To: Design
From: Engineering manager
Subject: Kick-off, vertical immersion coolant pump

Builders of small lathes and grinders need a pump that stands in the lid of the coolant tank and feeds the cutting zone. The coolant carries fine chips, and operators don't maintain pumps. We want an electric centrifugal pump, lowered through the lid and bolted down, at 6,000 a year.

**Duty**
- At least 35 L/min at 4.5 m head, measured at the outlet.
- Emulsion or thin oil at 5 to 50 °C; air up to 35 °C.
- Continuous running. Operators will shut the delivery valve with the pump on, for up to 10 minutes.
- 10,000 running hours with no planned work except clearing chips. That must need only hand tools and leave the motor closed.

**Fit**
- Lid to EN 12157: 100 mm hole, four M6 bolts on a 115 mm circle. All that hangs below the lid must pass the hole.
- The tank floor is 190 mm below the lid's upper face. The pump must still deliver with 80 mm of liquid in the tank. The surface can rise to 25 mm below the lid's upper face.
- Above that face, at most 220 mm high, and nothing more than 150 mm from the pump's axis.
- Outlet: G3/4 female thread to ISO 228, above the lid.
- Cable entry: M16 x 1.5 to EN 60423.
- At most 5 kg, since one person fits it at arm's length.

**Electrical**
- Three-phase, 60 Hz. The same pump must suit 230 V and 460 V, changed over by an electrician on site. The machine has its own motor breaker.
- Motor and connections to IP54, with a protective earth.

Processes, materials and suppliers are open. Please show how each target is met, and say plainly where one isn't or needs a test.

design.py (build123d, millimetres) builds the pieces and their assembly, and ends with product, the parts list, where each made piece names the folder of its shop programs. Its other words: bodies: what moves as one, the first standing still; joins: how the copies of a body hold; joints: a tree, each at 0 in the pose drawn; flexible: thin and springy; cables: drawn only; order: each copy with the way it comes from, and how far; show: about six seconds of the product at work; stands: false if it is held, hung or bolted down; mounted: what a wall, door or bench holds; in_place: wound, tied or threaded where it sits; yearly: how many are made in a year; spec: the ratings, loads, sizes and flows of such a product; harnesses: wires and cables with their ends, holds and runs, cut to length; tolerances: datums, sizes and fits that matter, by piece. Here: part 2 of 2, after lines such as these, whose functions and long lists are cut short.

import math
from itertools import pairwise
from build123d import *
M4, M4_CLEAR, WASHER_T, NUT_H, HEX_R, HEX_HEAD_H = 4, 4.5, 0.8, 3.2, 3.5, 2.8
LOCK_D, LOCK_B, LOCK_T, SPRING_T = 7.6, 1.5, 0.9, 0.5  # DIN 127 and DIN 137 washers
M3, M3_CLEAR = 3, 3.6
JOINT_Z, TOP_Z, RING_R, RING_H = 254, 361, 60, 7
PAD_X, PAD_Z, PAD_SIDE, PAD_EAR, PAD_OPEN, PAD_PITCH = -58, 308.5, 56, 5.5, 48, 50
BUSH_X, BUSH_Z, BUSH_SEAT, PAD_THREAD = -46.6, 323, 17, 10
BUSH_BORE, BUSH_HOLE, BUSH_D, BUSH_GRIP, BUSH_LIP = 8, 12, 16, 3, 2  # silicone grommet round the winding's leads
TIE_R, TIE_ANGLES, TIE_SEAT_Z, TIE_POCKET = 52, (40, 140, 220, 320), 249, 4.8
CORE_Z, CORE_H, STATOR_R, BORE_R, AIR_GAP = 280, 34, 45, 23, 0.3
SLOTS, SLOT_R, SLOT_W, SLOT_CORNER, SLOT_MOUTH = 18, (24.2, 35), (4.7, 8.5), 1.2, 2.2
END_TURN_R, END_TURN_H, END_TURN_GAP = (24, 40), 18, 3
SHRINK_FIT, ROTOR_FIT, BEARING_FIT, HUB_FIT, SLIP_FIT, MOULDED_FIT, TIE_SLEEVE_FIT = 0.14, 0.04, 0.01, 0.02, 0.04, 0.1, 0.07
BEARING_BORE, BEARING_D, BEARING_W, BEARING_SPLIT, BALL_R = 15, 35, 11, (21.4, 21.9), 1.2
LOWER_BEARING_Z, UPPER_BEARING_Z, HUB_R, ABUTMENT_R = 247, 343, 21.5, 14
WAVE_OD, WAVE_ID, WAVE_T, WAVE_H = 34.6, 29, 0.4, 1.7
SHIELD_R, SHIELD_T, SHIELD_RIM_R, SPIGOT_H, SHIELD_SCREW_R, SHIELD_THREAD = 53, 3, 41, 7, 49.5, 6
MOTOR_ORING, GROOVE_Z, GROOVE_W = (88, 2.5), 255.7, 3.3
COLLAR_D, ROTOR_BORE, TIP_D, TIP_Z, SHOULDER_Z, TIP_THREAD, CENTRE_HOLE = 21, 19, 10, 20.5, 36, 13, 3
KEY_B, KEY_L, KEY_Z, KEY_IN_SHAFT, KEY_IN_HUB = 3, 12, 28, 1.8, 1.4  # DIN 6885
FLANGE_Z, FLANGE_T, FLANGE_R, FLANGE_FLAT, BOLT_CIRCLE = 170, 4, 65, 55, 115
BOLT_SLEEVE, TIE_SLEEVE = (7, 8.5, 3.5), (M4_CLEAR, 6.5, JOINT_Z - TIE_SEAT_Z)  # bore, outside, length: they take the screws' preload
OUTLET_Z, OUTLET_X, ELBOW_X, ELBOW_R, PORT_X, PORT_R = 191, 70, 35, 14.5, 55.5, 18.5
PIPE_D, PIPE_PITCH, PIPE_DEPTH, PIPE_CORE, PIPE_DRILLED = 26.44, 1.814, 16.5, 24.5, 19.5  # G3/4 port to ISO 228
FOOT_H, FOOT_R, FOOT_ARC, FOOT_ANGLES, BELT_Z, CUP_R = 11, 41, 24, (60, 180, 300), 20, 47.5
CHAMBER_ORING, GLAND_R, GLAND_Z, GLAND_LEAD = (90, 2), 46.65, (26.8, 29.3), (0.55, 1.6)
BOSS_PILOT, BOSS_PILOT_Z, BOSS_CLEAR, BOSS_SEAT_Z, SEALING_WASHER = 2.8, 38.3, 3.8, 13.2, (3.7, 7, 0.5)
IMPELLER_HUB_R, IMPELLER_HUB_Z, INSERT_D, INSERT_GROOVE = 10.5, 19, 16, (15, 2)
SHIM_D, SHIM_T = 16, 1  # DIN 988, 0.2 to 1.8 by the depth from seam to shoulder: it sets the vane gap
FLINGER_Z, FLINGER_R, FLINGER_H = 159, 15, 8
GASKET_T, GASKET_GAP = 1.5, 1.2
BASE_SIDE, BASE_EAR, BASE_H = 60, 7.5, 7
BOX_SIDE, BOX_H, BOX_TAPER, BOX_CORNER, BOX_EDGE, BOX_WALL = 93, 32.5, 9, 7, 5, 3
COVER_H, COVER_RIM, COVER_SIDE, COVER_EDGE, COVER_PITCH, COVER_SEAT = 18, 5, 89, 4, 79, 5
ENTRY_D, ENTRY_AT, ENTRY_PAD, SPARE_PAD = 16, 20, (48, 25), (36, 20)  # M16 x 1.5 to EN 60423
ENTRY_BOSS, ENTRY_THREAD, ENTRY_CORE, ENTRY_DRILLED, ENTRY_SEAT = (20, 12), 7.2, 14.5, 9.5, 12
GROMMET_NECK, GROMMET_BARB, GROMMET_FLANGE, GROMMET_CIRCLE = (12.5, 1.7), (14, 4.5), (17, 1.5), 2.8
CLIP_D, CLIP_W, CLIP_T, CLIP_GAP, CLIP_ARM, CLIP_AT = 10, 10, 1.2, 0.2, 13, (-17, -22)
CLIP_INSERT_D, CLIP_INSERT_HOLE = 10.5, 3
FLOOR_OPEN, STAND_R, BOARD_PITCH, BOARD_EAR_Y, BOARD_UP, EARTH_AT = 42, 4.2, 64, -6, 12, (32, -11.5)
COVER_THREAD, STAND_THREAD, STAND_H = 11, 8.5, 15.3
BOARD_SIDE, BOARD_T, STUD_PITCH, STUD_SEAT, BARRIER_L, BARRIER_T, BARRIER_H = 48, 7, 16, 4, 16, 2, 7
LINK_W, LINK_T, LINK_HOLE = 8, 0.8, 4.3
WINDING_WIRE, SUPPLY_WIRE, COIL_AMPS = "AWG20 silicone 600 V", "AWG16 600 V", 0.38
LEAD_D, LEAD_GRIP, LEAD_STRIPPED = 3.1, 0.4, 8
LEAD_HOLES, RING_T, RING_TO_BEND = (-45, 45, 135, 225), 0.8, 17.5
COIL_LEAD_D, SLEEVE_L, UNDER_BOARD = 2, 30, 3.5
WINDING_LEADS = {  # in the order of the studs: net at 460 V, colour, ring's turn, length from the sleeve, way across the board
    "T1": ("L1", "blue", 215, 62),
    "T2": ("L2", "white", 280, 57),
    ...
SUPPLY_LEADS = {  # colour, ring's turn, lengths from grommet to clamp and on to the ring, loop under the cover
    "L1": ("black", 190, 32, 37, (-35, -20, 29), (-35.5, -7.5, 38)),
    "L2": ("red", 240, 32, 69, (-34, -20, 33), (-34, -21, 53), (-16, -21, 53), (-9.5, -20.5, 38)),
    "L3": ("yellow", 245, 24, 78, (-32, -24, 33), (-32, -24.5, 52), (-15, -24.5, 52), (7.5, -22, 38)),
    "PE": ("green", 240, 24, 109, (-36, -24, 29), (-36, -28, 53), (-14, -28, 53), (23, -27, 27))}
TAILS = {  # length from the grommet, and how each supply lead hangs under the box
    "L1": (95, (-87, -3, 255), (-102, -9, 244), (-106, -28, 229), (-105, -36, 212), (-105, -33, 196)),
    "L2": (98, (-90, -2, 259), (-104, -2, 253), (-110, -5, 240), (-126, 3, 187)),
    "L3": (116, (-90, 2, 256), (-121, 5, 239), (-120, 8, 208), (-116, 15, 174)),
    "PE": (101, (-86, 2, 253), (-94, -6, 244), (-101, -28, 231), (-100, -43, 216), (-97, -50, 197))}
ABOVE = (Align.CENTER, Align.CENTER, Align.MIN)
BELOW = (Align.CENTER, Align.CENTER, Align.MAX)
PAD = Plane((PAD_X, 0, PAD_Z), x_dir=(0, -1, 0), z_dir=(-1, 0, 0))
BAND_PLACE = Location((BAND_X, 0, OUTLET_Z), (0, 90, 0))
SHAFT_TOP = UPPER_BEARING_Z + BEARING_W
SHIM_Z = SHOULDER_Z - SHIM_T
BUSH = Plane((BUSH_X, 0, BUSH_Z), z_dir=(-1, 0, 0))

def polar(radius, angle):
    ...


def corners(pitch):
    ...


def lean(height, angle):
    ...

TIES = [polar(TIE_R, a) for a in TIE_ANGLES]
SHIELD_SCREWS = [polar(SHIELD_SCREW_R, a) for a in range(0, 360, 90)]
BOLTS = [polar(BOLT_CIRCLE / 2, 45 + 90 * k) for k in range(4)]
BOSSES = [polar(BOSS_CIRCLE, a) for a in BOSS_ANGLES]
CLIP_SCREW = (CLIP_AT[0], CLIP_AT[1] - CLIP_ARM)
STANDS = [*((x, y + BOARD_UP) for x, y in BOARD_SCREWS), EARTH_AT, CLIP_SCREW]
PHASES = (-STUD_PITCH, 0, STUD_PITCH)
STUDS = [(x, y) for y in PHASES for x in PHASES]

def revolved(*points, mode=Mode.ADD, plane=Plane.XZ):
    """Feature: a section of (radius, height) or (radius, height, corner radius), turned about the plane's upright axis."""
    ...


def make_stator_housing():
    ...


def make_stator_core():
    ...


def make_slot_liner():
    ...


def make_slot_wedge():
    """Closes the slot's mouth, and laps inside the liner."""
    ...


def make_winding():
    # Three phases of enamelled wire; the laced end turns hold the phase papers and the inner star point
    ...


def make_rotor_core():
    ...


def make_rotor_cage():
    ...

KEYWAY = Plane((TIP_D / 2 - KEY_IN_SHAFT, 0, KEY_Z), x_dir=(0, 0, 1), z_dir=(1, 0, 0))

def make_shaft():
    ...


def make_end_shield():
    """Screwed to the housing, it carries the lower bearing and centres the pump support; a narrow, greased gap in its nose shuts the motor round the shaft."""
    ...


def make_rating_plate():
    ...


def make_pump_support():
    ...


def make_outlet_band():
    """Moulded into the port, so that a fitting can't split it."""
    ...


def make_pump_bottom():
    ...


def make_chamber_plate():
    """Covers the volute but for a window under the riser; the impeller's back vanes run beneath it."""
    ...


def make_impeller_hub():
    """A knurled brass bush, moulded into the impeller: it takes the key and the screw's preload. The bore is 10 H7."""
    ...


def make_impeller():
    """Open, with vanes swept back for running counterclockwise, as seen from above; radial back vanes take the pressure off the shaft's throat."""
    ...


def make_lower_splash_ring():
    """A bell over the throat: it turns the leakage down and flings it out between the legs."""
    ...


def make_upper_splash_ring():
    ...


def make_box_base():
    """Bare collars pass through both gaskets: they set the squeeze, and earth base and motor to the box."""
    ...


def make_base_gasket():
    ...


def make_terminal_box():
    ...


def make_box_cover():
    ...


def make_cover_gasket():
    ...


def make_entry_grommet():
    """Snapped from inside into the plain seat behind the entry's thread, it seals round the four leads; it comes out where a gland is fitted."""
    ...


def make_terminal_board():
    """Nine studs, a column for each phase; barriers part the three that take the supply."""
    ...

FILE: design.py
def make_link():
    """For 460 V they lie in pairs between the upper rows; for 230 V three join the lower rows, and two the top row across."""
    with BuildPart() as link:
        with BuildSketch():
            SlotCenterToCenter(STUD_PITCH, LINK_W, rotation=90)
            with GridLocations(0, STUD_PITCH, 1, 2):
                Circle(LINK_HOLE / 2, mode=Mode.SUBTRACT)
        extrude(amount=LINK_T)
    return link.part


# Standard parts

def make_ring(bore, outside, height):
    with BuildPart() as ring:
        Cylinder(outside / 2, height, align=ABOVE)
        Hole(bore / 2)
    return ring.part


def make_sleeve(bore, outside, height):
    """A rolled compression limiter: its open seam lets it spring into its hole."""
    with BuildPart() as sleeve:
        add(make_ring(bore, outside, height))
        Box(outside, 0.5, height, align=(Align.MIN, Align.CENTER, Align.MIN), mode=Mode.SUBTRACT)
    return sleeve.part


def make_inner_ring():
    with BuildPart() as ring:
        add(make_ring(BEARING_BORE, BEARING_SPLIT[0], BEARING_W))
        with Locations((0, 0, BEARING_W / 2)):
            Torus(BEARING_SPLIT[0] / 2, BALL_R)  # a row of balls between two shields
    return ring.part


def make_outer_ring():
    with BuildPart() as ring:
        add(make_ring(BEARING_SPLIT[1], BEARING_D, BEARING_W))
        with Locations((0, 0, BEARING_W / 2)):
            Torus(BEARING_SPLIT[0] / 2, BALL_R + SLIP_FIT, mode=Mode.SUBTRACT)
    return ring.part


def make_o_ring(bore, cord):
    with BuildPart() as ring:
        Torus((bore + cord) / 2, cord / 2)
    return ring.part


def make_wave_washer():
    wave = (WAVE_H - WAVE_T) / 2
    rims = [Edge.make_spline([(*polar(d / 2, a), wave + polar(wave, 3 * a)[0]) for a in range(0, 360, 10)], periodic=True) for d in (WAVE_ID, WAVE_OD)]
    with BuildPart() as washer:
        extrude(Face.make_surface_from_curves(*rims), WAVE_T, dir=(0, 0, 1))
    return washer.part


def make_key():
    with BuildPart() as key:
        with BuildSketch():
            SlotOverall(KEY_L, KEY_B)
        extrude(amount=KEY_B)
    return key.part


def make_lead_bush():
    bore, neck = BUSH_BORE / 2, BUSH_HOLE / 2
    with BuildPart() as bush:
        revolved((bore, BUSH_LIP), (BUSH_D / 2, BUSH_LIP, 1), (BUSH_D / 2, 0), (neck, 0), (neck, -BUSH_GRIP), (neck + 0.8, -BUSH_GRIP),
                 (neck - 0.5, -BUSH_GRIP - BUSH_LIP), (bore, -BUSH_GRIP - BUSH_LIP))
    return bush.part


def make_lock_washer():
    with BuildPart() as washer:
        add(make_ring(LOCK_D - 2 * LOCK_B, LOCK_D, LOCK_T))
        with Locations(Location((LOCK_D / 2, 0, LOCK_T / 2), (30, 0, 0))):
            Box(LOCK_D / 2, 0.3, 4 * LOCK_T, mode=Mode.SUBTRACT)
    return washer.part


def make_cable_clamp():
    loop, bend, leg, end = (CLIP_D + CLIP_T) / 2, 1 + CLIP_T / 2, 1.5 * CLIP_T + CLIP_GAP, CLIP_ARM + CLIP_W / 2
    centre = loop + CLIP_T / 2
    fall = math.degrees(math.asin((centre - leg - bend) / (loop + bend)))
    knee = polar(loop + bend, fall)[0]
    with BuildPart() as clip:
        with BuildLine(Plane.XZ) as band:
            Line((end, CLIP_T / 2), (0, CLIP_T / 2))
            CenterArc((0, centre), loop, -90, -270 - fall)
            CenterArc((knee, leg + bend), bend, 180 - fall, 90 + fall)
            Line((knee, leg), (end, leg))
        with BuildSketch(Plane.YZ.offset(end)):
            Rectangle(CLIP_W, CLIP_T, align=(Align.CENTER, Align.MIN))
        sweep(path=band.line)
        fillet(clip.edges().filter_by(Axis.Z).group_by(Axis.X)[-1], 0.4 * CLIP_W)
        with Locations((CLIP_ARM, 0)):
            Hole(2.2)
    return clip.part


def make_clamp_insert():
    """Squeezed by the cable clamp, it grips each of the four supply leads by itself."""
    with BuildPart() as insert:
        Cylinder(CLIP_INSERT_D / 2, CLIP_W)
        with PolarLocations(GROMMET_CIRCLE, 4):
            Hole(CLIP_INSERT_HOLE / 2)
    return insert.part


def make_cap_screw(length, d=M4, head=7, key=3):
    with BuildPart() as screw:
        revolved((0, -length), (3 * d / 8, -length), (d / 2, d / 8 - length), (d / 2, 0), (head / 2, 0), (head / 2, d, d / 10), (0, d))
        with BuildSketch(Plane.XY.offset(d)):
            RegularPolygon(key / 2, 6, major_radius=False)
        extrude(amount=-0.55 * d, mode=Mode.SUBTRACT)
    return screw.part


def make_pan_screw(length, d=M4, head=8, height=3.1, point=(1.5, 0.5)):
    with BuildPart() as screw:
        revolved((0, -length), (point[0], -length), (d / 2, point[1] - length), (d / 2, 0), (head / 2, 0), (head / 2, height, 1.6), (0, height))
        with BuildSketch(Plane.XY.offset(height)):
            Rectangle(d, 1)
            Rectangle(1, d)
        extrude(amount=-1.6, mode=Mode.SUBTRACT)
    return screw.part


def make_stud(length):
    with BuildPart() as bolt:
        with BuildSketch():
            RegularPolygon(HEX_R, 6, major_radius=False)
        extrude(amount=HEX_HEAD_H)
        Cylinder(M4 / 2, length, align=BELOW)
    return bolt.part


def make_nut():
    with BuildPart() as nut:
        with BuildSketch():
            RegularPolygon(HEX_R, 6, major_radius=False)
            Circle(M4 / 2, mode=Mode.SUBTRACT)
        extrude(amount=NUT_H)
    return nut.part


# Places in the terminal box, outward from the pad
BOX_AT = BASE_H + 2 * GASKET_GAP
BOARD_AT = BOX_AT + STAND_H
LINK_AT = BOARD_AT + BOARD_T + NUT_H + RING_T
COVER_AT = BOX_AT + BOX_H + GASKET_GAP
SQUEEZE = (GASKET_T - GASKET_GAP) / 2
GROMMET_Y = ENTRY_BOSS[1] - BOX_SIDE / 2 - lean(ENTRY_AT - BOX_WALL, 1)
TERMINALS = [(x, y + BOARD_UP, LINK_AT + (RING_T if y < 0 else 2 * LINK_T)) for x, y in STUDS]
CLIP_TOP = BOARD_AT + 2 * CLIP_T + CLIP_GAP
CLIP_AXIS = BOARD_AT + CLIP_T + CLIP_D / 2
FLIP = Rot(180, 0, 0)


def on_pad(x, y, z):
    return PAD.location * Pos(x, y, z)


# Harnesses

def in_box(x, y, z):
    return [round(c, 2) for c in PAD.from_local_coords((x, y, z))]


def box_way(x, y, z=0):
    return [round(c, 3) for c in PAD.from_local_coords((x, y, z)) - PAD.origin]


def ring_end(on, place, turn, side, after):
    """A crimped ring terminal DIN 46234 with a shrink sleeve over its barrel, which lies toward the cover (side 1) or the board (-1)."""
    return {"on": on, "by": "ring M4", "at": in_box(*place), "out": box_way(*polar(1, turn)), "row": box_way(0, 0, side), "after": after}


def stud_end(k, turn, side, after):
    return ring_end(f"Terminal stud-{k + 1}", (*TERMINALS[k][:2], LINK_AT), turn, side, after)


def dressed(*via):
    return {"via": list(via), "dressed": True}


def round_board(k, turn, across):
    """A winding lead's way: up from the sleeve, along under the board, round its edge, and across its face if the stud is an inner one."""
    x, y = across[0] if across else (a + b for a, b in zip(TERMINALS[k], polar(RING_TO_BEND, turn)))
    low, high = BOARD_AT - UNDER_BOARD, LINK_AT - RING_T - COIL_LEAD_D / 2
    return [in_box(0, BUSH_Z - PAD_Z, low - COIL_LEAD_D), in_box(x, y, low), *(in_box(*p, high) for p in across or [(x, y)])]


def winding_harness():
    """Nine leads, laced into the upper end turns, leave the motor in one glass-silicone sleeve and come up round the board's edge.
    Their rings are crimped on once the grommet is in, and lie under the links and the supply's rings."""
    root, outward, pins = -END_TURN_R[1], box_way(0, 0, 1), {}
    ends = {"coils": {"on": "Stator winding-1", "by": "lead", "at": [root, 0, BUSH_Z], "out": outward, "pins": pins}}
    runs, wires = [{"via": ["coils", SLEEVE_L, "sleeve"], "cover": "sleeve"}], []
    for k, (name, (net, colour, turn, length, *way)) in enumerate(WINDING_LEADS.items()):
        across, up = (c * COIL_LEAD_D / STUD_PITCH for c in STUDS[k])
        pins[name] = [root, -across, BUSH_Z + up]
        ends[name] = stud_end(k, turn, -1, "Board screw-1") | {"fitted_in_place": True}
        runs.append(dressed("sleeve", length, *round_board(k, turn, way), name))
        wires.append([net, f"coils.{name}", f"{name}.1", f"{WINDING_WIRE} {colour}", COIL_AMPS])
    return {"name": "Winding leads", "after": "@stator", "ends": ends, "runs": runs, "wires": wires,
            "holds": {"sleeve": {"at": [root - SLEEVE_L, 0, BUSH_Z], "along": outward}}}


def tail_tip(net):
    """Where a supply lead's insulation ends, and the way it points."""
    before, tip = (Vector(p) for p in TAILS[net][-2:])
    return tip, (tip - before).normalized()


def bare_tip(net):
    """The stripped end of a phase lead."""
    tip, way = tail_tip(net)
    return {"d": LEAD_D / 2, "finish": "copper", "through": [["frame", list(tip + way * bare), list(way)] for bare in (0, LEAD_STRIPPED)]}


def supply_harness():
    """Four leads from the outside breaker, sealed in the grommet and gripped in the clamp; the earth has the longest loop, and would tear off last.
    On 230 V each phase feeds two half windings side by side."""
    ends, holds, runs, wires = {}, {}, [], []
    for k, (net, (colour, turn, to_clamp, to_ring, *loop)) in enumerate(SUPPLY_LEADS.items()):
        (across, out), (hanging, *droop), (tip, way) = polar(GROMMET_CIRCLE, LEAD_HOLES[k]), TAILS[net], tail_tip(net)
        tail, seal, clamp, earth = f"{net} tail", f"{net} seal", f"{net} clamp", net == "PE"
        ends[tail] = {"by": "open", "at": list(tip), "out": list(-way)}
        ends[net] = ring_end("Earth screw-1", (*EARTH_AT, BOARD_AT), turn, 1, "Earth screw-1") if earth else stud_end(k, turn, 1, "Earth screw-1")
        holds[seal] = {"by": "Entry grommet-1", "at": in_box(across, GROMMET_Y - GROMMET_NECK[1], BOX_AT + ENTRY_AT + out), "along": box_way(0, 1)}
        holds[clamp] = {"by": "Clamp insert-1", "at": in_box(CLIP_AT[0], CLIP_AT[1] + across, CLIP_AXIS + out), "along": box_way(-1, 0), "after": "@clamp"}
        elbow = in_box(across, CLIP_AT[1] + across, BOX_AT + ENTRY_AT + out)
        runs.append(dressed(tail, hanging, *map(list, droop[-2::-1]), seal, to_clamp, elbow, clamp, to_ring, *(in_box(*p) for p in loop), net))
        wires.append([net, f"{tail}.1", f"{net}.1", f"{SUPPLY_WIRE} {colour}", 0 if earth else 2 * COIL_AMPS])
    return {"name": "Supply leads", "after": "Entry grommet-1", "ends": ends, "holds": holds, "runs": runs, "wires": wires}


if __name__ == "__main__":
    inner_ring, outer_ring = make_inner_ring(), make_outer_ring()
    washer, nut, stud, link, base_gasket = make_ring(4.3, 9, WASHER_T), make_nut(), make_stud(14), make_link(), make_base_gasket()
    lock_washer, spring_washer = make_lock_washer(), make_ring(4.3, 9, SPRING_T)
    motor_screw, shield_screw, bottom_screw = make_cap_screw(14), make_cap_screw(8, M3, 5.5, 2.5), make_pan_screw(25, 3.5, 6.2, 2.4, (1.3, 0.5))
    liner, wedge, tie_sleeve, bolt_sleeve = make_slot_liner(), make_slot_wedge(), make_sleeve(*TIE_SLEEVE), make_sleeve(*BOLT_SLEEVE)
    box_screw, cover_screw, board_screw = make_pan_screw(20), make_pan_screw(16), make_pan_screw(14)
    assembly = Compound(children=[
        Location() * make_pump_support(),  # Pump support-1
        BAND_PLACE * make_outlet_band(),  # Outlet band-1
        *[Pos(x, y, FLANGE_Z) * bolt_sleeve for x, y in BOLTS],  # Flange sleeve
        *[Pos(x, y, TIE_SEAT_Z) * tie_sleeve for x, y in TIES],  # Lug sleeve
        Location() * make_stator_housing(),  # Stator housing-1
        Pos(0, 0, TOP_Z) * make_rating_plate(),  # Rating plate-1
        Pos(0, 0, CORE_Z) * make_stator_core(),  # Stator core-1
        Pos(0, 0, CORE_Z) * make_winding(),  # Stator winding-1
        *[Pos(0, 0, CORE_Z) * place * liner for place in PolarLocations(0, SLOTS)],  # Slot liner
        *[Pos(0, 0, CORE_Z) * place * wedge for place in PolarLocations(0, SLOTS)],  # Slot wedge
        BUSH.location * make_lead_bush(),  # Lead grommet-1
        Pos(0, 0, CORE_Z) * make_rotor_core(),  # Rotor core-1
        Pos(0, 0, CORE_Z) * make_rotor_cage(),  # Rotor cage-1
        Location() * make_shaft(),  # Shaft-1
        *[Pos(0, 0, z) * inner_ring for z in (LOWER_BEARING_Z, UPPER_BEARING_Z)],  # Bearing inner ring
        *[Pos(0, 0, z) * outer_ring for z in (LOWER_BEARING_Z, UPPER_BEARING_Z)],  # Bearing outer ring
        Pos(0, 0, SHAFT_TOP) * make_wave_washer(),  # Wave washer-1
        Location() * make_end_shield(),  # End shield-1
        *[Pos(x, y, JOINT_Z - SHIELD_T) * FLIP * shield_screw for x, y in SHIELD_SCREWS],  # Shield screw
        Pos(0, 0, GROOVE_Z + GROOVE_W / 2) * make_o_ring(*MOTOR_ORING),  # Motor O-ring-1
        *[Pos(x, y, TIE_SEAT_Z - WASHER_T) * washer for x, y in TIES],  # Washer
        *[Pos(x, y, TIE_SEAT_Z - WASHER_T) * FLIP * lock_washer for x, y in TIES],  # Lock washer
        *[Pos(x, y, TIE_SEAT_Z - WASHER_T - LOCK_T) * FLIP * motor_screw for x, y in TIES],  # Motor screw
        Pos(0, 0, FLINGER_Z) * make_upper_splash_ring(),  # Upper splash ring-1
        Location() * make_lower_splash_ring(),  # Lower splash ring-1
        Pos(0, 0, SHIM_Z) * make_ring(TIP_D, SHIM_D, SHIM_T),  # Shim ring-1
        KEYWAY.location * make_key(),  # Parallel key-1
        Location() * make_impeller(),  # Impeller-1
        Location() * make_impeller_hub(),  # Impeller hub-1
        Pos(0, 0, IMPELLER_HUB_Z - 1) * make_ring(4.3, 12, 1),  # Impeller washer-1
        Pos(0, 0, IMPELLER_HUB_Z - 1) * FLIP * lock_washer,  # Lock washer-5
        Pos(0, 0, IMPELLER_HUB_Z - 1 - LOCK_T) * FLIP * motor_screw,  # Impeller screw-1
        Location() * make_chamber_plate(),  # Chamber plate-1
        Location() * make_pump_bottom(),  # Pump bottom-1
        Pos(0, 0, sum(GLAND_Z) / 2) * make_o_ring(*CHAMBER_ORING),  # Chamber O-ring-1
        *[Pos(x, y, BOSS_SEAT_Z) * FLIP * make_ring(*SEALING_WASHER) for x, y in BOSSES],  # Sealing washer
        *[Pos(x, y, BOSS_SEAT_Z - SEALING_WASHER[2]) * FLIP * bottom_screw for x, y in BOSSES],  # Bottom screw
        *[on_pad(0, 0, z - SQUEEZE) * base_gasket for z in (0, BOX_AT - GASKET_GAP)],  # Base gasket
        on_pad(0, 0, GASKET_GAP) * make_box_base(),  # Box base-1
        on_pad(0, 0, BOX_AT) * make_terminal_box(),  # Terminal box-1
        *[on_pad(x, y, BOX_AT + BOX_WALL) * lock_washer for x, y in corners(PAD_PITCH)],  # Lock washer
        *[on_pad(x, y, BOX_AT + BOX_WALL + LOCK_T) * box_screw for x, y in corners(PAD_PITCH)],  # Box screw
        on_pad(0, GROMMET_Y, BOX_AT + ENTRY_AT) * Rot(90, 0, LEAD_HOLES[0]) * make_entry_grommet(),  # Entry grommet-1
        on_pad(0, BOARD_UP, BOARD_AT) * make_terminal_board(),  # Terminal board-1
        *[on_pad(x, y, BOARD_AT + BOARD_T) * spring_washer for x, y in STANDS[:2]],  # Spring washer
        *[on_pad(x, y, BOARD_AT + BOARD_T + SPRING_T) * board_screw for x, y in STANDS[:2]],  # Board screw
        *[on_pad(x, y + BOARD_UP, BOARD_AT + STUD_SEAT) * FLIP * stud for x, y in STUDS],  # Terminal stud
        *[on_pad(x, y + BOARD_UP, BOARD_AT + BOARD_T) * nut for x, y in STUDS],  # Terminal nut
        *[on_pad(x, BOARD_UP + STUD_PITCH / 2, z) * link for z in (LINK_AT, LINK_AT + LINK_T) for x in PHASES],  # Terminal link
        *[on_pad(x, y, z) * spring_washer for x, y, z in TERMINALS],  # Spring washer
        *[on_pad(x, y, z + SPRING_T) * nut for x, y, z in TERMINALS],  # Terminal nut
        on_pad(*EARTH_AT, BOARD_AT + RING_T) * spring_washer,  # Earth spring washer-1
        on_pad(*EARTH_AT, BOARD_AT + RING_T + SPRING_T) * make_pan_screw(8),  # Earth screw-1
        on_pad(*CLIP_AT, BOARD_AT) * Rot(0, 0, -90) * make_cable_clamp(),  # Cable clamp-1
        on_pad(*CLIP_AT, CLIP_AXIS) * Rot(0, 90, LEAD_HOLES[0]) * make_clamp_insert(),  # Clamp insert-1
        on_pad(*CLIP_SCREW, CLIP_TOP) * spring_washer,  # Spring washer-12
        on_pad(*CLIP_SCREW, CLIP_TOP + SPRING_T) * make_pan_screw(10),  # Clamp screw-1
        on_pad(0, 0, COVER_AT - GASKET_GAP - SQUEEZE) * make_cover_gasket(),  # Cover gasket-1
        on_pad(0, 0, COVER_AT) * make_box_cover(),  # Box cover-1
        *[on_pad(x, y, COVER_AT + COVER_SEAT) * lock_washer for x, y in corners(COVER_PITCH)],  # Lock washer
        *[on_pad(x, y, COVER_AT + COVER_SEAT + LOCK_T) * cover_screw for x, y in corners(COVER_PITCH)],  # Cover screw
    ])


def copies(name, last, first=1):
    return [f"{name}-{k}" for k in range(first, last + 1)]


def made(folder, material, finish, **more):
    return {"folder": folder, "material": material, "finish": finish, **more}


def put(names, way, travel):
    return {"put": [names] if isinstance(names, str) else names, "from": way, "travel": travel}


GREY, GREEN = "#a5a192 paint", "#87985a plastic"
STAINLESS = {"material": "stainless steel 304", "finish": "stainless steel"}
BEARING = {"bought": "deep groove ball bearing 6202-2Z, 15 x 35 x 11, two shields, greased for life", "material": "bearing steel 100Cr6", "finish": "bright steel"}
TOP, UNDER, LEFT, RIGHT = [0, 0, 1], [0, 0, -1], [-1, 0, 0], [1, 0, 0]
PORT_THREAD = {"male": False, "d": PIPE_D, "pitch": PIPE_PITCH, "from": [OUTLET_X, 0, OUTLET_Z], "to": [OUTLET_X - PIPE_DEPTH, 0, OUTLET_Z]}

product = {
    "name": "Vertical immersion coolant pump",
    "yearly": 6000,
    "pieces": {
        "Pump support": made("pump_support", "PP-GF30", GREEN, threads=[PORT_THREAD]),
        "Pump bottom": made("pump_bottom", "PP-GF30", GREEN),
        "Impeller": made("impeller", "PP-GF30", "black plastic"),
        "Impeller hub": made("impeller_hub", "brass C360", "brass"),
        "Chamber plate": made("chamber_plate", "PP-GF30", "black plastic"),
        "Outlet band": made("outlet_band", "stainless steel 304", "stainless steel"),
        "Upper splash ring": made("upper_splash_ring", "rubber NBR", "black rubber"),
        "Lower splash ring": made("lower_splash_ring", "rubber FKM", "black rubber"),
        "Stator housing": made("stator_housing", "aluminium A380", GREY),
        "End shield": made("end_shield", "aluminium A380", "aluminium"),
        "Rating plate": made("rating_plate", "aluminium 5052-H32", "#2b3350 paint"),
        "Stator core": made("stator_core", "electrical steel M400-50A", "steel"),
        "Stator winding": made("stator_winding", "copper winding", "copper"),
        "Slot liner": made("slot_liner", "polyester film", "white plastic"),
        "Slot wedge": made("slot_wedge", "polyester film", "white plastic"),
        "Rotor core": made("rotor_core", "electrical steel M400-50A", "steel"),
        "Rotor cage": made("rotor_cage", "aluminium A380", "aluminium"),
        "Shaft": made("shaft", "steel C45", "blackened steel"),
        "Box base": made("box_base", "aluminium A380", GREY),
        "Terminal box": made("terminal_box", "aluminium A380", GREY),
        "Box cover": made("box_cover", "aluminium A380", GREY),
        "Base gasket": made("base_gasket", "rubber NBR", "black rubber"),
        "Cover gasket": made("cover_gasket", "rubber NBR", "black rubber"),
        "Entry grommet": made("entry_grommet", "rubber NBR", "black rubber"),
        "Terminal board": made("terminal_board", "bakelite", "#6b2a24 plastic"),
        "Terminal link": made("terminal_link", "brass C260", "brass"),
        "Bearing inner ring": {**BEARING, "grams": 15},
        "Bearing outer ring": {**BEARING, "grams": 30},
        "Wave washer": {"bought": "wave spring washer for bearing 6202, 34.6 x 29 x 0.4, 3 high when free, 60 N at 1.7", "material": "spring steel", "finish": "bright steel", "grams": 0.9, "flexible": True},
        "Parallel key": {"bought": "parallel key DIN6885 A 3 x 3 x 12, stainless", "material": "stainless steel 316", "finish": "stainless steel", "grams": 0.8},
        "Flange sleeve": {"bought": "split compression limiter for M6, 7 x 8.5 x 3.5, stainless", **STAINLESS, "grams": 0.5},
        "Lug sleeve": {"bought": "split compression limiter for M4, 4.5 x 6.5 x 5, stainless", **STAINLESS, "grams": 0.7},
        "Lead grommet": {"bought": "push-in silicone grommet for a 12 mm hole, 12 x 8, 3 mm panel, 180 C", "material": "silicone", "finish": "black rubber", "grams": 1, "flexible": True},
        "Shim ring": {"bought": "shim ring 10 x 16 x 1, stainless, DIN 988", **STAINLESS, "grams": 1},
        "Lock washer": {"bought": "spring lock washer M4, DIN 127 B, 4.1 x 7.6 x 0.9, stainless", **STAINLESS, "grams": 0.2},
        "Spring washer": {"bought": "DIN137 M4"},
        "Sealing washer": {"bought": "plastic washer M3.5, 3.7 x 7 x 0.5, nylon", "material": "PA6", "finish": "white plastic", "grams": 0.02},
        "Cable clamp": {"bought": "heat-stabilised nylon P-clip 10 mm, 10 wide, M4, black, 105 C", "material": "PA6", "finish": "black plastic", "grams": 0.85, "flexible": True},
        "Clamp insert": {"bought": "multi-hole cable insert, 4 x 3 mm, 10.5 across, 10 long, 100 C", "material": "rubber NBR", "finish": "black rubber", "grams": 0.7},
        "Clamp screw": {"bought": "ISO7045 M4x10"},
        "Motor O-ring": {"bought": "ORING 88x2.5", "material": "rubber NBR"},
        "Chamber O-ring": {"bought": "ORING 90x2", "material": "rubber NBR"},
        "Motor screw": {"bought": "ISO4762 M4x14", "finish": "#7a8a50 paint"},
        "Washer": {"bought": "ISO7089 M4", "finish": "#7a8a50 paint"},
        "Shield screw": {"bought": "ISO4762 M3x8"},
        "Impeller screw": {"bought": "ISO4762 M4x14", **STAINLESS},  # also set with thread-locking compound
        "Impeller washer": {"bought": "large washer ISO7093 M4, 12 x 1, stainless", **STAINLESS, "grams": 0.8},
        "Bottom screw": {"bought": "thread-forming screw for plastics 3.5 x 25, pan head, blunt end, stainless", **STAINLESS, "grams": 1.7,
                         "threads": [{"male": True, "d": 3.5, "pitch": -1.57, "from": [0, 0, 0], "to": [0, 0, -25]}]},
        "Box screw": {"bought": "ISO7045 M4x20"},
        "Cover screw": {"bought": "ISO7045 M4x16"},  # 1 N m squeezes the gasket by a fifth; the lock washers bite through the paint and earth the cover
        "Board screw": {"bought": "ISO7045 M4x14"},
        "Earth screw": {"bought": "ISO7045 M4x8"},
        "Earth spring washer": {"bought": "DIN137 M4"},
        "Terminal stud": {"bought": "ISO4017 M4x14", "material": "brass", "finish": "brass"},
        "Terminal nut": {"bought": "ISO4032 M4", "material": "brass", "finish": "brass"},
    },
    "bodies": {"frame": ["Pump support-1"],
               "rotor": ["Shaft-1", "Rotor core-1", "Rotor cage-1", *copies("Bearing inner ring", 2), "Upper splash ring-1", "Lower splash ring-1",
                         "Shim ring-1", "Parallel key-1", "Impeller-1", "Impeller hub-1", "Impeller washer-1", "Lock washer-5", "Impeller screw-1"]},
    "joins": [
        ["Stator core-1", "Stator housing-1", "press"],  # shrunk into the housing at 160 C
        # The bonding coats of wire and film are baked together in the slots
        *[[name, "Stator core-1", "glue"] for name in copies("Slot liner", SLOTS)],
        *[[name, "Stator winding-1", "glue"] for name in copies("Slot liner", SLOTS) + copies("Slot wedge", SLOTS)],
        ["Rotor cage-1", "Rotor core-1", "overmould"],  # die-cast into the slots
        *[[name, "Pump support-1", "press"] for name in ("End shield-1", *copies("Flange sleeve", 4), *copies("Lug sleeve", 4))],
        *[[name, "Shaft-1", "press"] for name in ("Rotor core-1", *copies("Bearing inner ring", 2))],
        *[[name, "Shaft-1", "press"] for name in ("Upper splash ring-1", "Lower splash ring-1")],  # stretched on
        ["Entry grommet-1", "Terminal box-1", "snap"],
        ["Lead grommet-1", "Stator housing-1", "snap"],
        ["Cable clamp-1", "Clamp insert-1", "clamp"],
        ["Impeller-1", "Impeller hub-1", "overmould"],
        ["Pump support-1", "Outlet band-1", "overmould"],
        ["Rating plate-1", "Stator housing-1", "glue"]],
    "joints": [{"name": "shaft", "type": "hinge", "on": "frame", "moves": "rotor", "at": [0, 0, CORE_Z + CORE_H / 2], "axis": TOP}],
    "harnesses": [winding_harness(), supply_harness()],
    "cables": [bare_tip(net) for net in ("L1", "L2", "L3")],
    "order": [
        {"put": ["Stator housing-1"]},
        {"group": "stator", "steps": [
            {"put": ["Stator core-1"]}, put(copies("Slot liner", SLOTS), TOP, 45),
            put(copies("Slot wedge", SLOTS), TOP, 45), {"put": ["Stator winding-1"], "in_place": "wound"}]},  # wedges and coils are drawn in together
        put("@stator", UNDER, 90),
        put("Lead grommet-1", LEFT, 25),  # over the winding's leads and their sleeve
        put("Wave washer-1", UNDER, 110),
        {"group": "rotor", "steps": [
            {"put": ["Rotor core-1"]}, put("Rotor cage-1", TOP, 50),  # cast in place
            put("Shaft-1", UNDER, 90),
            put(["Bearing inner ring-1", "Bearing outer ring-1"], UNDER, 245), put(["Bearing inner ring-2", "Bearing outer ring-2"], TOP, 20)]},
        put("@rotor", UNDER, 110),
        {"group": "shield", "steps": [{"put": ["End shield-1"]}, put("Motor O-ring-1", TOP, 10)]},
        put("@shield", UNDER, 250), put(copies("Shield screw", 4), UNDER, 20),
        {"group": "support", "steps": [
            {"put": ["Outlet band-1"]}, put("Pump support-1", LEFT, 15),  # moulded round the band
            put(copies("Flange sleeve", 4), UNDER, 15), put(copies("Lug sleeve", 4), TOP, 15)]},
        put(["@support", "Upper splash ring-1", "Lower splash ring-1"], UNDER, 240),  # the rings are pushed on between the legs as the shaft passes
        *[{"put": copies(name, last, last - 1), "path": [[0, 0, -20], [0, side, 0]]} for name in ("Washer", "Lock washer", "Motor screw") for last, side in ((2, 40), (4, -40))],
        put("Shim ring-1", UNDER, 25), put("Chamber plate-1", UNDER, 25),
        {"put": ["Parallel key-1"], "path": [[5, 0, 0], [0, 0, -25]]},
        {"group": "impeller", "steps": [{"put": ["Impeller hub-1"]}, put("Impeller-1", TOP, 25)]},  # moulded round the hub
        *[put(name, UNDER, 25) for name in ("@impeller", "Impeller washer-1", "Lock washer-5", "Impeller screw-1")],
        {"group": "bottom", "steps": [{"put": ["Pump bottom-1"]}, put("Chamber O-ring-1", TOP, 10)]},
        put("@bottom", UNDER, 25),
        *[put(copies(name, 3), UNDER, 40) for name in ("Sealing washer", "Bottom screw")],

        *[put(name, LEFT, 20) for name in ("Base gasket-1", "Box base-1", "Base gasket-2", "Terminal box-1")],
        *[put(names, LEFT, 55) for names in (copies("Lock washer", 9, 6), copies("Box screw", 4))],
        {"put": ["Entry grommet-1"], "path": [[0, 0, 14], [-30, 0, 0]]},  # with the supply leads in it, their tails out through the entry first
        {"group": "board", "steps": [{"put": ["Terminal board-1"]}, put(copies("Terminal stud", 9), RIGHT, 25), put(copies("Terminal nut", 9), LEFT, 20)]},
        *[put(names, LEFT, 35) for names in (
            "@board", copies("Spring washer", 2), copies("Board screw", 2), copies("Terminal link", 3), copies("Terminal link", 6, 4))],
        {"group": "clamp", "steps": [{"put": ["Clamp insert-1"]}, put("Cable clamp-1", [0, 1, 0], 15)]},  # spread, and laid round the insert on the leads
        *[put(names, LEFT, 35) for names in (
            "@clamp", "Spring washer-12", "Clamp screw-1", "Earth spring washer-1", "Earth screw-1", copies("Spring washer", 11, 3), copies("Terminal nut", 18, 10),
            "Cover gasket-1", "Box cover-1", copies("Lock washer", 13, 10), copies("Cover screw", 4))],
        put("Rating plate-1", TOP, 10)],
    "show": [{"move": {"shaft": 2160}, "seconds": 6, "steady": True}],
    "stands": False,
    "mounted": ["Pump support-1"],
    "tolerances": {  # the stator stays tight in the warm housing
        "Stator housing": {"features": [{"at": [STATOR_R, 0, CORE_Z + CORE_H / 2], "size": "H7"}]},
        "Stator core": {"features": [{"at": [STATOR_R + SHRINK_FIT / 2, 0, CORE_H / 2], "size": "h6"}]}},
    "spec": {
        # Watts at the shaft. A motor breaker outside the pump, set to 0.38 A at 460 V, switches and protects it.
        "volts": 460, "watts": 120, "ip": 54, "size": [None, 2 * FLANGE_R, 360], "grams": 4250,
        "mates": [["Pump support-1", "G3/4 port", [OUTLET_X, 0, OUTLET_Z], RIGHT], ["Pump support-1", "PCD 115"], ["Terminal box-1", "M16x1.5"]],
        "loads": [{"joint": "shaft", "newton_metres": 1.3}, {"in": "Pump support-1", "bar": 0.8}, {"in": "Pump bottom-1", "bar": 0.8}],
        "flows": [{"of": "coolant emulsion", "bar": 0.7, "in": [10, 0, FOOT_H + 2], "out": [OUTLET_X - 3, 0, OUTLET_Z], "bore": 16}]},
}
